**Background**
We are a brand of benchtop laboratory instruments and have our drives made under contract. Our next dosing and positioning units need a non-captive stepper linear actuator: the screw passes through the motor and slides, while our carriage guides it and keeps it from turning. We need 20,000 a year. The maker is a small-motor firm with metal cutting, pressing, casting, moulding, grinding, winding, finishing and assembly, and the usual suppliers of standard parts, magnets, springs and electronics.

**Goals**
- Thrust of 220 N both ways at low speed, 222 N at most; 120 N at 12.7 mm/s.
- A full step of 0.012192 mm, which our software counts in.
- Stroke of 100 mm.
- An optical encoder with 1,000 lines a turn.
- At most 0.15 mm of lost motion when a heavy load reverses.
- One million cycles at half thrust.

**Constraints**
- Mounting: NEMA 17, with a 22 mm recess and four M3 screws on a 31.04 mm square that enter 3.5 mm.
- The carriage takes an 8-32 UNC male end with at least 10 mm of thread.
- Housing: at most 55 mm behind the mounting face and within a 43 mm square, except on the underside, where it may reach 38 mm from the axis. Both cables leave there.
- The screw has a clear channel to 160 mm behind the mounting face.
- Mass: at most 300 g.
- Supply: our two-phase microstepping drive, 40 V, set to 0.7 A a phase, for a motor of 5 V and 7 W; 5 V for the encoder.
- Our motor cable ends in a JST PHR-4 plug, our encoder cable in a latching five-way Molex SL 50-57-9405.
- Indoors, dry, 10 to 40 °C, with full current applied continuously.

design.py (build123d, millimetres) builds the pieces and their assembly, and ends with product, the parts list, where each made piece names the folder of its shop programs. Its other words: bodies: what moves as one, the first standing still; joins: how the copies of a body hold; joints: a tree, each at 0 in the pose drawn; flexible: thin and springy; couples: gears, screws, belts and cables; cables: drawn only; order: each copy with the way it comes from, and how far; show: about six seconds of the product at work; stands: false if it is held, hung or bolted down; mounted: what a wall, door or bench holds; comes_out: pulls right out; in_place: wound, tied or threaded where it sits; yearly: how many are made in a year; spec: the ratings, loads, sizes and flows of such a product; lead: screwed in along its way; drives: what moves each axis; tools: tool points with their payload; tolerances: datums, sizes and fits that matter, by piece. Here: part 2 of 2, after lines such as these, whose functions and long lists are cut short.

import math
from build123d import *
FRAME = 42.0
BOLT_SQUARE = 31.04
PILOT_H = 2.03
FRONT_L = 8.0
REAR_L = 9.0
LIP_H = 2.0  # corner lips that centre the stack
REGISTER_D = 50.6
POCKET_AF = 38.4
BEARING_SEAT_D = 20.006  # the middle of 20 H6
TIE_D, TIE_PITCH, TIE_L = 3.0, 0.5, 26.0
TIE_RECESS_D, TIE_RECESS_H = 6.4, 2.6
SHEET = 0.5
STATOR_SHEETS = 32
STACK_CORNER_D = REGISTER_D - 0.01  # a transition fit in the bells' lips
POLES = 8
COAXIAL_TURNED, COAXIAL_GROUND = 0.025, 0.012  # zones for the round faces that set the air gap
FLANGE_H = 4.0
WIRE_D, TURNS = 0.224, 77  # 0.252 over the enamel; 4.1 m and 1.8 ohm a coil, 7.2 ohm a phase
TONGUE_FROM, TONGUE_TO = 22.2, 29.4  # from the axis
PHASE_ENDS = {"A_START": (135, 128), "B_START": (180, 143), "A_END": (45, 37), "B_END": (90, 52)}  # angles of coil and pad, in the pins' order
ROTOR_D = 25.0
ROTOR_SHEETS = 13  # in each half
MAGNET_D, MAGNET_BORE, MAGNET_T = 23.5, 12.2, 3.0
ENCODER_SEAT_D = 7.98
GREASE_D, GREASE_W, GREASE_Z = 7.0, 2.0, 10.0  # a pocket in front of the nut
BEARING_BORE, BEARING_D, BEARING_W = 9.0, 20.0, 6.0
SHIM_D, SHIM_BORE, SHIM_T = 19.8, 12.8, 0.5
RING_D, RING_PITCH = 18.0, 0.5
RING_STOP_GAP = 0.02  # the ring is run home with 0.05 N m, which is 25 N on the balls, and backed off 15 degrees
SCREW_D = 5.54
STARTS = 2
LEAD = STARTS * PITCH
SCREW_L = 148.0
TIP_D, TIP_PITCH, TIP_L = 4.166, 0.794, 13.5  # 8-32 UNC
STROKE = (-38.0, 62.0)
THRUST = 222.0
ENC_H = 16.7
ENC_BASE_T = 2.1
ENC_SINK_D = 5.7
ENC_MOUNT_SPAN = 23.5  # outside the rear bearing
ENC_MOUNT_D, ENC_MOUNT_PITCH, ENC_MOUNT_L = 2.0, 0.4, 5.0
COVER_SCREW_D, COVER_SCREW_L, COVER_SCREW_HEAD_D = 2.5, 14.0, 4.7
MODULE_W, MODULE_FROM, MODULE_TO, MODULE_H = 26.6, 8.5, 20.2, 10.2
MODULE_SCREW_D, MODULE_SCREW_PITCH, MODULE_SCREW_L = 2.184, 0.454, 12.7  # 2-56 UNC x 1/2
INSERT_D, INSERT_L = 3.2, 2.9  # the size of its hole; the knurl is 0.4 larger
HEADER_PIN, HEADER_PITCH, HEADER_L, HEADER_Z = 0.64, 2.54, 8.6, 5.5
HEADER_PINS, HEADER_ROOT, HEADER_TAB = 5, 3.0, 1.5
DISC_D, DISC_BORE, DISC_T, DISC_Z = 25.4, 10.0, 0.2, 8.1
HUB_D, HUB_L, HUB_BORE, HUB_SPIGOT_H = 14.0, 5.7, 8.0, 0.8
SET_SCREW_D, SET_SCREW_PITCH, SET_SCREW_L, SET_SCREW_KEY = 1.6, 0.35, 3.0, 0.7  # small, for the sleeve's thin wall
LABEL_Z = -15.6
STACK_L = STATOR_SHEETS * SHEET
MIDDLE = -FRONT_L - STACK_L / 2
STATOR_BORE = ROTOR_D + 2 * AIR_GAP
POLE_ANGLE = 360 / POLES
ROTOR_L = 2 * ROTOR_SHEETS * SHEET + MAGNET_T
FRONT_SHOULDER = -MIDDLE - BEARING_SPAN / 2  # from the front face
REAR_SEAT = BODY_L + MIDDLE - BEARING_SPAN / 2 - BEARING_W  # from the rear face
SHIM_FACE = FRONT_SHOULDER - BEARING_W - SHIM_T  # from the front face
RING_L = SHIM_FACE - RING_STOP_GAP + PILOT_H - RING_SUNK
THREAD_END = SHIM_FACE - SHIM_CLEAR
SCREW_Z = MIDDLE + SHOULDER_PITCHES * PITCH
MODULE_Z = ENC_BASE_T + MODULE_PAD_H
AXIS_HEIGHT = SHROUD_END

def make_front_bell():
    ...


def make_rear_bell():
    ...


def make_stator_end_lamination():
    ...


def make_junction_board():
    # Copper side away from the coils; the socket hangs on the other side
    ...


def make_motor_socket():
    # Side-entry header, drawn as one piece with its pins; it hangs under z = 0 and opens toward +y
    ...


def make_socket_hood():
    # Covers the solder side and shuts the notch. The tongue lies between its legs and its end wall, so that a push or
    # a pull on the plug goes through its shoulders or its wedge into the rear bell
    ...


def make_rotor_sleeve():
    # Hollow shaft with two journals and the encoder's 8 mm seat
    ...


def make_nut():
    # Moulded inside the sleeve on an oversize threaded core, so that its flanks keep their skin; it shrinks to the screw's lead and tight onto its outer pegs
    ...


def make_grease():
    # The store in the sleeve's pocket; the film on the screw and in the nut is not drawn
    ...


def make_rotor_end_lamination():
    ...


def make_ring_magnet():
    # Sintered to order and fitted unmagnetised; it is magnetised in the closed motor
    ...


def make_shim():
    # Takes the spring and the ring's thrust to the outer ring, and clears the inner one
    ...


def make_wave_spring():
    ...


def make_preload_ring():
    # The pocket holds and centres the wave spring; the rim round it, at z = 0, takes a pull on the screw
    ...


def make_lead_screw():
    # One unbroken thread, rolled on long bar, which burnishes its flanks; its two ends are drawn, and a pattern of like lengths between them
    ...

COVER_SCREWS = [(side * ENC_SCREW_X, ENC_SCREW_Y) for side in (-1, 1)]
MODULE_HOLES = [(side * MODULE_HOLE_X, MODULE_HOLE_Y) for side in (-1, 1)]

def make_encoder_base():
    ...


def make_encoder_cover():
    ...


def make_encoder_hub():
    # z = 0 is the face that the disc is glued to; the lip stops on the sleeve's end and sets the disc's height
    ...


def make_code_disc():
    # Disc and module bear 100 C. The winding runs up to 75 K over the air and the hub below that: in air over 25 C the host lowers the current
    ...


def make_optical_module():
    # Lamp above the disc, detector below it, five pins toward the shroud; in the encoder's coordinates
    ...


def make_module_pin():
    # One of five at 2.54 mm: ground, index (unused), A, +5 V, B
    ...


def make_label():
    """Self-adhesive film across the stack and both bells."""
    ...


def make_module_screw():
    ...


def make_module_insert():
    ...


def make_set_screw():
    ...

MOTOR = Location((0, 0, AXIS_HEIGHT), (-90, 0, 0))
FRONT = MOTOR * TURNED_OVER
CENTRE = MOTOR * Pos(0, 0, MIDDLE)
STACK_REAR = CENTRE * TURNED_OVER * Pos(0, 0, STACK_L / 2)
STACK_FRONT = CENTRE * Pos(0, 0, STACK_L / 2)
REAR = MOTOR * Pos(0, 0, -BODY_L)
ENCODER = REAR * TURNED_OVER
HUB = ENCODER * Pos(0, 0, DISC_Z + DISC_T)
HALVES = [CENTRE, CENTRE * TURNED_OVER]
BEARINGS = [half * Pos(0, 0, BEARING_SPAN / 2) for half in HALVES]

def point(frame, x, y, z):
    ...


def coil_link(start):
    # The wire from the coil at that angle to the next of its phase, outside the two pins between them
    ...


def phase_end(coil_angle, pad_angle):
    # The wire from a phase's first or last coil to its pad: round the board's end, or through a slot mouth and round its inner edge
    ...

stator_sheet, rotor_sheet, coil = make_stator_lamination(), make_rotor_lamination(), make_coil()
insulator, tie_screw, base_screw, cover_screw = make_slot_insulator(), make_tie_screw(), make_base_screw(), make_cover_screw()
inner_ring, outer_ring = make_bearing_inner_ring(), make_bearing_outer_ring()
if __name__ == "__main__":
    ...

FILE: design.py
    rotor_end_sheet, module_pin = make_rotor_end_lamination(), make_module_pin()
    module_screw, module_insert = make_module_screw(), make_module_insert()
    assembly = Compound(children=[
        FRONT * make_front_bell(),  # Front bell-1
        REAR * make_rear_bell(),  # Rear bell-1
        *[FRONT * Pos(0, 0, FRONT_L + k * SHEET) * stator_sheet for k in range(STATOR_SHEETS - 1)],  # Stator lamination
        FRONT * Pos(0, 0, FRONT_L + STACK_L - SHEET) * make_stator_end_lamination(),  # Stator end lamination-1
        *[end * insulator for end in (STACK_FRONT, STACK_REAR)],  # Slot insulator
        *[CENTRE * Rot(0, 0, k * POLE_ANGLE) * coil for k in range(POLES)],  # Coil
        STACK_REAR * Pos(0, 0, FLANGE_H) * make_junction_board(),  # Junction board-1
        STACK_REAR * Pos(0, TONGUE_FROM, FLANGE_H) * make_motor_socket(),  # Motor socket-1
        REAR * make_socket_hood(),  # Socket hood-1
        *[ENCODER * place * Pos(0, 0, -TIE_RECESS_H) * tie_screw for place in GridLocations(BOLT_SQUARE, BOLT_SQUARE, 2, 2)],  # Tie screw
        CENTRE * make_rotor_sleeve(),  # Rotor sleeve-1
        CENTRE * make_nut(),  # Nut-1
        CENTRE * Pos(0, 0, GREASE_Z) * make_grease(),  # Grease-1
        *[half * Pos(0, 0, MAGNET_T / 2 + k * SHEET) * rotor_sheet for half in HALVES for k in range(ROTOR_SHEETS - 1)],  # Rotor lamination
        *[half * Pos(0, 0, ROTOR_L / 2 - SHEET) * rotor_end_sheet for half in HALVES],  # Rotor end lamination
        CENTRE * Pos(0, 0, -MAGNET_T / 2) * make_ring_magnet(),  # Ring magnet-1
        *[place * inner_ring for place in BEARINGS],  # Bearing inner ring
        *[place * outer_ring for place in BEARINGS],  # Bearing outer ring
        BEARINGS[0] * Pos(0, 0, BEARING_W) * make_shim(),  # Shim-1
        BEARINGS[0] * Pos(0, 0, BEARING_W + SHIM_T) * make_wave_spring(),  # Wave spring-1
        MOTOR * Pos(0, 0, RING_STOP_GAP - SHIM_FACE) * make_preload_ring(),  # Preload ring-1
        MOTOR * Pos(0, 0, SCREW_Z) * make_lead_screw(),  # Lead screw-1
        ENCODER * make_encoder_base(),  # Encoder base-1
        *[ENCODER * Pos(x, y, MODULE_Z - INSERT_L) * module_insert for x, y in MODULE_HOLES],  # Module insert
        *[ENCODER * place * Pos(0, 0, ENC_BASE_T) * base_screw for place in GridLocations(ENC_MOUNT_SPAN, 0, 2, 1)],  # Base screw
        HUB * make_encoder_hub(),  # Encoder hub-1
        HUB * Pos(0, 0, -DISC_T) * make_code_disc(),  # Code disc-1
        HUB * Pos(0, -ENCODER_SEAT_D / 2 - SET_SCREW_L, HUB_L / 2) * Rot(90, 0, 0) * make_set_screw(),  # Set screw-1
        ENCODER * make_optical_module(),  # Optical module-1
        *[ENCODER * place * Pos(0, MODULE_TO, HEADER_Z) * module_pin for place in GridLocations(HEADER_PITCH, 0, HEADER_PINS, 1)],  # Module pin
        *[ENCODER * Pos(x, y, MODULE_Z + MODULE_H) * module_screw for x, y in MODULE_HOLES],  # Module screw
        ENCODER * make_encoder_cover(),  # Encoder cover-1
        *[ENCODER * Pos(x, y, ENC_H - (ENC_SINK_D - COVER_SCREW_HEAD_D) / 2) * cover_screw for x, y in COVER_SCREWS],  # Cover screw
        Pos(0, LABEL_Z, AXIS_HEIGHT + FRAME / 2) * make_label(),  # Label-1
    ])


def copies(name, count, first=1):
    return [f"{name}-{k}" for k in range(first, first + count)]


def put(names, way, travel):
    return {"put": names if isinstance(names, list) else [names], "from": way, "travel": travel}


def thread(male, d, pitch, start, end):
    return {"male": male, "d": d, "pitch": pitch, "from": list(start), "to": list(end)}


def limits(d, z, size, **more):
    """Of a round face about the piece's axis."""
    return {"at": [0, 0, z], "d": d, "size": size, **more}


def bell_limits(length, seat_z):
    """The register is bored in one chucking with the bearing's seat, and is gauged from it."""
    return {"datums": [[0, -(FRAME + POCKET_AF) / 4, length], [0, BEARING_SEAT_D / 2, seat_z], [*CORNERS[0], length - LIP_H]],
            "features": [limits(BEARING_SEAT_D, seat_z, "JS6"), limits(REGISTER_D, length + LIP_H / 2, "JS6", position=COAXIAL_TURNED)]}


# Stacks are ground and gauged whole: the stator's bore from its corners, the rotor's teeth from its journals
STATOR_LIMITS = {"features": [limits(STACK_CORNER_D, SHEET / 2, "js6"), limits(STATOR_BORE, SHEET / 2, "H6", position=COAXIAL_GROUND)]}
ROTOR_LIMITS = {"features": [limits(ROTOR_D, SHEET / 2, "h6", position=COAXIAL_GROUND)]}
FROM_FRONT, FROM_REAR, FROM_ABOVE = [0, 1, 0], [0, -1, 0], [0, 0, 1]
CORNERS = [(sx * BOLT_SQUARE / 2, sy * BOLT_SQUARE / 2) for sx in (-1, 1) for sy in (-1, 1)]
STATOR_STACK = [*copies("Stator lamination", STATOR_SHEETS - 1), "Stator end lamination-1"]
NORTH_HALF = [*copies("Rotor lamination", ROTOR_SHEETS - 1), "Rotor end lamination-1"]
SOUTH_HALF = [*copies("Rotor lamination", ROTOR_SHEETS - 1, ROTOR_SHEETS), "Rotor end lamination-2"]
ROTOR_STACK = [*reversed(NORTH_HALF), "Ring magnet-1", *SOUTH_HALF]
COILS = copies("Coil", POLES)
MODULE = "transmissive optical encoder module EM1, 1000 lines, 2 channels, 5 V 30 mA, 5 pins"
BEARING = "deep-groove ball bearing 699ZZ C3, 9 x 20 x 6, static rating 1080 N, grease for 150 C"
ON_SCREW_AXIS = point(MOTOR, 0, 0, MIDDLE)
SCREW_TIP = point(MOTOR, 0, 0, SCREW_Z + TIP_L)

product = {
    "name": "Size 17 non-captive stepper linear actuator with encoder",
    "yearly": 20000,
    "pieces": {
        "Front bell": {"folder": "front_bell", "material": "aluminium A380", "finish": "#17171a paint",
                       "threads": [thread(False, RING_D, RING_PITCH, (0, 0, -PILOT_H), (0, 0, THREAD_END)),
                                   *[thread(False, TIE_D, TIE_PITCH, (x, y, 0), (x, y, FRONT_L)) for x, y in CORNERS]]},
        "Rear bell": {"folder": "rear_bell", "material": "aluminium A380", "finish": "#17171a paint"},
        "Stator lamination": {"folder": "stator_lamination", "material": "electrical steel M400-50A", "finish": "#232325 paint"},
        "Stator end lamination": {"folder": "stator_end_lamination", "material": "electrical steel M400-50A", "finish": "#232325 paint"},
        "Slot insulator": {"folder": "slot_insulator", "material": "PA6-GF30", "finish": "white plastic"},
        # Only the wire is bought; the coils are wound on the stator
        "Coil": {"bought": f"enamelled copper winding wire {WIRE_D} mm, class B: coil of {TURNS} turns, 1.8 ohm, 0.7 A", "material": "copper", "finish": "copper", "grams": 1.5},
        "Junction board": {"folder": "junction_board", "material": "FR4", "finish": "green plastic"},
        "Motor socket": {"bought": "board socket JST S4B-PH-K, 4 ways, 2 mm pitch, side entry, through-hole, 2 A, keyed", "material": "PA6", "finish": "white plastic", "grams": 0.3},
        "Socket hood": {"folder": "socket_hood", "material": "PA6-GF30", "finish": "black plastic"},
        "Tie screw": {"bought": f"motor tie screw M3 x {TIE_L:g}, pan head with cross recess, class 8.8, with locking patch", "material": "bolt steel 23MnB4", "finish": "zinc steel", "grams": 1.5,
                      "threads": [thread(True, TIE_D, TIE_PITCH, (0, 0, 0), (0, 0, -TIE_L))]},
        "Rotor sleeve": {"folder": "rotor_sleeve", "material": "brass C360", "finish": "brass"},
        "Nut": {"folder": "nut", "material": "PA6", "finish": "black plastic"},
        "Grease": {"bought": "synthetic lead screw grease with PTFE, NLGI 2, safe for plastics, -40 to 150 C", "material": "grease", "finish": "white", "grams": 0.2},
        "Rotor lamination": {"folder": "rotor_lamination", "material": "electrical steel M400-50A", "finish": "bright steel"},
        "Rotor end lamination": {"folder": "rotor_end_lamination", "material": "electrical steel M400-50A", "finish": "bright steel"},
        "Ring magnet": {"bought": f"ring magnet {MAGNET_D:g} x {MAGNET_BORE:g} x {MAGNET_T:g}, magnetised along, neodymium N42SH, 150 C", "material": "neodymium magnet", "finish": "nickel", "grams": 7.1},
        "Bearing inner ring": {"bought": BEARING, "material": "bearing steel 100Cr6", "finish": "bright steel", "grams": 2.2},
        "Bearing outer ring": {"bought": BEARING, "material": "bearing steel 100Cr6", "finish": "bright steel", "grams": 5.3},
        "Shim": {"folder": "shim", "material": "spring steel", "finish": "bright steel"},
        "Wave spring": {"bought": "wave spring washer for bearing 625, 15.6 x 12.8 x 0.2, 20 N", "material": "spring steel", "finish": "bright steel", "grams": 0.098, "flexible": True},
        "Preload ring": {"folder": "preload_ring", "material": "free-cutting steel 11SMnPb30", "finish": "blackened steel",
                         "threads": [thread(True, RING_D, RING_PITCH, (0, 0, 0), (0, 0, RING_L))]},
        "Lead screw": {"bought": f"rolled Acme lead screw {SCREW_D:g} mm, lead {LEAD:g}, {STARTS} starts, lead error 0.0006 mm a mm, cut to {SCREW_L + TIP_L:g} with an 8-32 UNC end",
                       "material": "stainless steel 303", "finish": "stainless steel", "grams": 23.5,
                       "threads": [thread(True, TIP_D, TIP_PITCH, (0, 0, TIP_L), (0, 0, 1.5 * TIP_PITCH))]},
        "Encoder base": {"folder": "encoder_base", "material": "PBT-GF30", "finish": "#1d1f23 plastic"},
        "Module insert": {"bought": f"knurled brass heat-set insert 2-56 UNC x {INSERT_L:g}", "material": "brass C360", "finish": "brass", "grams": 0.12,
                          "threads": [thread(False, MODULE_SCREW_D, MODULE_SCREW_PITCH, (0, 0, 0), (0, 0, INSERT_L))]},
        "Base screw": {"bought": f"ISO7045 M2x{ENC_MOUNT_L:g}", "finish": "zinc steel"},
        "Encoder hub": {"folder": "encoder_hub", "material": "aluminium 6061-T6", "finish": "aluminium"},
        "Code disc": {"bought": "encoder code disc 25.4 mm, 1000 lines, polyester film", "material": "PET", "finish": "clear", "grams": 0.12},
        "Set screw": {"bought": f"ISO4026 M{SET_SCREW_D:g}x{SET_SCREW_L:g}", "finish": "blackened steel"},
        "Optical module": {"bought": MODULE, "material": "PC", "finish": "black plastic", "grams": 3.8},
        "Module pin": {"bought": MODULE, "material": "phosphor bronze", "finish": "gold", "grams": 0.04},
        "Module screw": {"bought": "pan head screw 2-56 UNC x 1/2, cross recess, with locking patch", "material": "bolt steel 23MnB4", "finish": "zinc steel", "grams": 0.42,
                         "threads": [thread(True, MODULE_SCREW_D, MODULE_SCREW_PITCH, (0, 0, 0), (0, 0, -MODULE_SCREW_L))]},
        "Encoder cover": {"folder": "encoder_cover", "material": "PBT-GF30", "finish": "#24272c plastic"},
        "Cover screw": {"bought": f"countersunk thread-forming screw for plastics {COVER_SCREW_D:g} x {COVER_SCREW_L:g}, cross recess", "material": "bolt steel 23MnB4", "finish": "blackened steel", "grams": 0.5,
                        "threads": [thread(True, COVER_SCREW_D, -1.1, (0, 0, -1.2), (0, 0, -COVER_SCREW_L))]},
        "Label": {"folder": "label", "material": "PET", "finish": "#e4e4de plastic"},
    },
    "bodies": {
        "frame": ["Front bell-1"],
        "rotor": ["Rotor sleeve-1", "Nut-1", "Grease-1", *ROTOR_STACK, *copies("Bearing inner ring", 2), "Encoder hub-1", "Code disc-1", "Set screw-1"],
        "screw": ["Lead screw-1"],
    },
    "joins": [
        ["Nut-1", "Rotor sleeve-1", "overmould"],
        *[[piece, "Rotor sleeve-1", "glue"] for piece in ROTOR_STACK],
        *[[ring, "Rotor sleeve-1", "press"] for ring in copies("Bearing inner ring", 2)],
        ["Motor socket-1", "Junction board-1", "solder"],
        ["Junction board-1", "Slot insulator-2", "glue"],
        # These threads carry their own load; the glue is a dry, pre-applied thread locker that doesn't run and that a tool can undo
        ["Preload ring-1", "Front bell-1", "glue"],
        *[[screw, "Rear bell-1", "glue"] for screw in copies("Base screw", 2)],
        ["Set screw-1", "Encoder hub-1", "glue"],
        *[[insert, "Encoder base-1", "press"] for insert in copies("Module insert", 2)],  # pressed in hot, so that the plastic fills the knurl
        ["Code disc-1", "Encoder hub-1", "glue"],
        ["Label-1", STATOR_STACK[STATOR_SHEETS // 2], "glue"],  # it sticks to every sheet and to both bells
    ],
    "joints": [
        # Nothing in the motor stops the screw or keeps it from turning: the host's guide does both, and makes it a slide
        # In this range the shoulder clears the pilot and the rear end stays in the sleeve; beyond it the screw runs out of the nut
        {"name": "stroke", "type": "slide", "on": "frame", "moves": "screw", "at": ON_SCREW_AXIS, "axis": [0, 1, 0], "range": list(STROKE), "comes_out": True},
        {"name": "rotor", "type": "hinge", "on": "frame", "moves": "rotor", "at": ON_SCREW_AXIS, "axis": [0, 1, 0]},
    ],
    "couples": [{"follows": "rotor", "drive": "stroke", "ratio": -360 / LEAD, "between": ["Nut-1", "Lead screw-1"], "starts": STARTS}],
    # The 220 N are for low speed; at 12.7 mm/s the motor gives about 133 N
    # The lead angle of 8.9 degrees exceeds the greased nut's friction angle of 6.5, so a heavy load stays put only while current flows
    "drives": [{"joint": "stroke", "by": ["Coil-1", "Rotor lamination-1"], "rated": 220, "peak": THRUST, "speed": 12.7}],
    # The payload acts along the screw only; the host's guide takes every side force
    "tools": [{"on": "Lead screw-1", "at": SCREW_TIP, "payload_kg": 22.4}],
    # Supply: the host's microstepping chopper drive, 40 V, set to 0.7 A RMS a phase; its stop circuit cuts the drive. Encoder: the host's 5 V, 30 mA.
    # The host's motor cable plugs into the socket under the rear bell (2 A a pin); the board's tracks bear 1.4 A.
    # Phase A: socket pin 1, board, coils 2, 8, 6 and 4 in series, board, pin 3.
    # Phase B: socket pin 2, board, coils 1, 7, 5 and 3 in series, board, pin 4.
    # The coils of a phase are wound to the right and to the left in turn, so that its poles are north and south in turn.
    # Encoder: the host's cable latches onto the module's five pins in the shroud. There is no brake, fan or limit switch.
    "cables": [
        *[coil_link(start) for start in (135, 225, 315, 90, 180, 270)],
        *[phase_end(coil_angle, pad_angle) for coil_angle, pad_angle in PHASE_ENDS.values()],
    ],
    # Sheets leave the die as interlocked stacks, and are ground, painted and fitted so; they are listed one by one
    "order": [
        {"group": "rotor", "steps": [
            {"put": ["Rotor sleeve-1"]},
            put("Nut-1", FROM_ABOVE, 15),  # not put in but injected through a cross hole
            *[put(piece, FROM_REAR, 45) for piece in ROTOR_STACK],
            put(["Bearing inner ring-1", "Bearing outer ring-1"], FROM_FRONT, 10),
            put(["Bearing inner ring-2", "Bearing outer ring-2"], FROM_REAR, 30)]},
        {"group": "board", "steps": [{"put": ["Junction board-1"]}, put("Motor socket-1", FROM_FRONT, 5)]},
        {"group": "stator", "steps": [
            {"put": STATOR_STACK[:1]},
            *[put(sheet, FROM_REAR, 5) for sheet in STATOR_STACK[1:]],
            put("Slot insulator-1", FROM_FRONT, 12),
            put("Slot insulator-2", FROM_REAR, 12),
            {"put": COILS, "in_place": "wound"},
            put("@board", FROM_REAR, 8)]},
        {"group": "hub", "steps": [{"put": ["Encoder hub-1"]}, put("Code disc-1", FROM_FRONT, 5)]},
        {"group": "base", "steps": [{"put": ["Encoder base-1"]}, put(copies("Module insert", 2), FROM_REAR, 5)]},
        # The front bell lies pilot down: the spring is laid in the ring's pocket and the shim in the seat, both in plain view
        {"put": ["Front bell-1"]},
        put("Preload ring-1", FROM_FRONT, 8),  # left one turn out until the tie screws are tight, then set
        put("Wave spring-1", FROM_REAR, 12),
        put("Shim-1", FROM_REAR, 12),
        put("@stator", FROM_REAR, 15),
        put("@rotor", FROM_REAR, 35),
        put("Socket hood-1", FROM_REAR, 12),
        put("Rear bell-1", FROM_REAR, 30),
        put(copies("Tie screw", 4), FROM_REAR, 32),
        put("@base", FROM_REAR, 18),
        put(copies("Base screw", 2), FROM_REAR, 18),
        put("@hub", FROM_REAR, 15),
        put("Set screw-1", FROM_ABOVE, 6),
        # The module slides straight along its pads, with 0.8 clear above and below the disc
        {"put": ["Optical module-1", *copies("Module pin", HEADER_PINS)], "path": [[0, 0, MODULE_FROM - DISC_D / 2 - 0.2], [0, -15, 0]]},
        put(copies("Module screw", 2), FROM_REAR, 18),
        put("Encoder cover-1", FROM_REAR, 18),
        put(copies("Cover screw", 2), FROM_REAR, 18),
        {"put": ["Grease-1"], "in_place": "poured"},  # through a nozzle, into the nut and the pocket; the screw is wiped with it too
        {**put("Lead screw-1", FROM_FRONT, 112), "lead": LEAD, "at": ON_SCREW_AXIS},
        put("Label-1", FROM_ABOVE, 5),
    ],
    # These fits centre the rotor in its air gap
    "tolerances": {
        "Front bell": bell_limits(FRONT_L, FRONT_SHOULDER - BEARING_W / 2),
        "Rear bell": bell_limits(REAR_L, REAR_SEAT + BEARING_W / 2),
        "Stator lamination": STATOR_LIMITS,
        "Stator end lamination": STATOR_LIMITS,
        "Rotor lamination": ROTOR_LIMITS,
        "Rotor end lamination": ROTOR_LIMITS,
    },
    "show": [{"move": {"stroke": -19}, "seconds": 1.5, "steady": True}, {"move": {"stroke": 38}, "seconds": 4.5, "steady": True}],
    "stands": False,
    "mounted": ["Front bell-1"],
    "spec": {
        "grams": 263,
        "size": [FRAME, SCREW_L + TIP_L, None],
        "mates": [["Front bell-1", "NEMA 17"]],
        "volts": 5, "watts": 7,
        "loads": [{"on": "Lead screw-1", "newtons": THRUST, "way": [0, way, 0], "at": SCREW_TIP} for way in (-1, 1)],
        # 220 N takes 152 N mm in the greased nut and 3 in the bearings. At 0.7 A the motor holds about 290 N mm;
        # at low speed it runs with at least 220 in microsteps, and with about 170 in full steps
        "work": [{"drive": "rotor", "by": "motor", "out": "stroke", "travel": STROKE[1] - STROKE[0], "newtons": 220, "rated": 220}],
    },
}
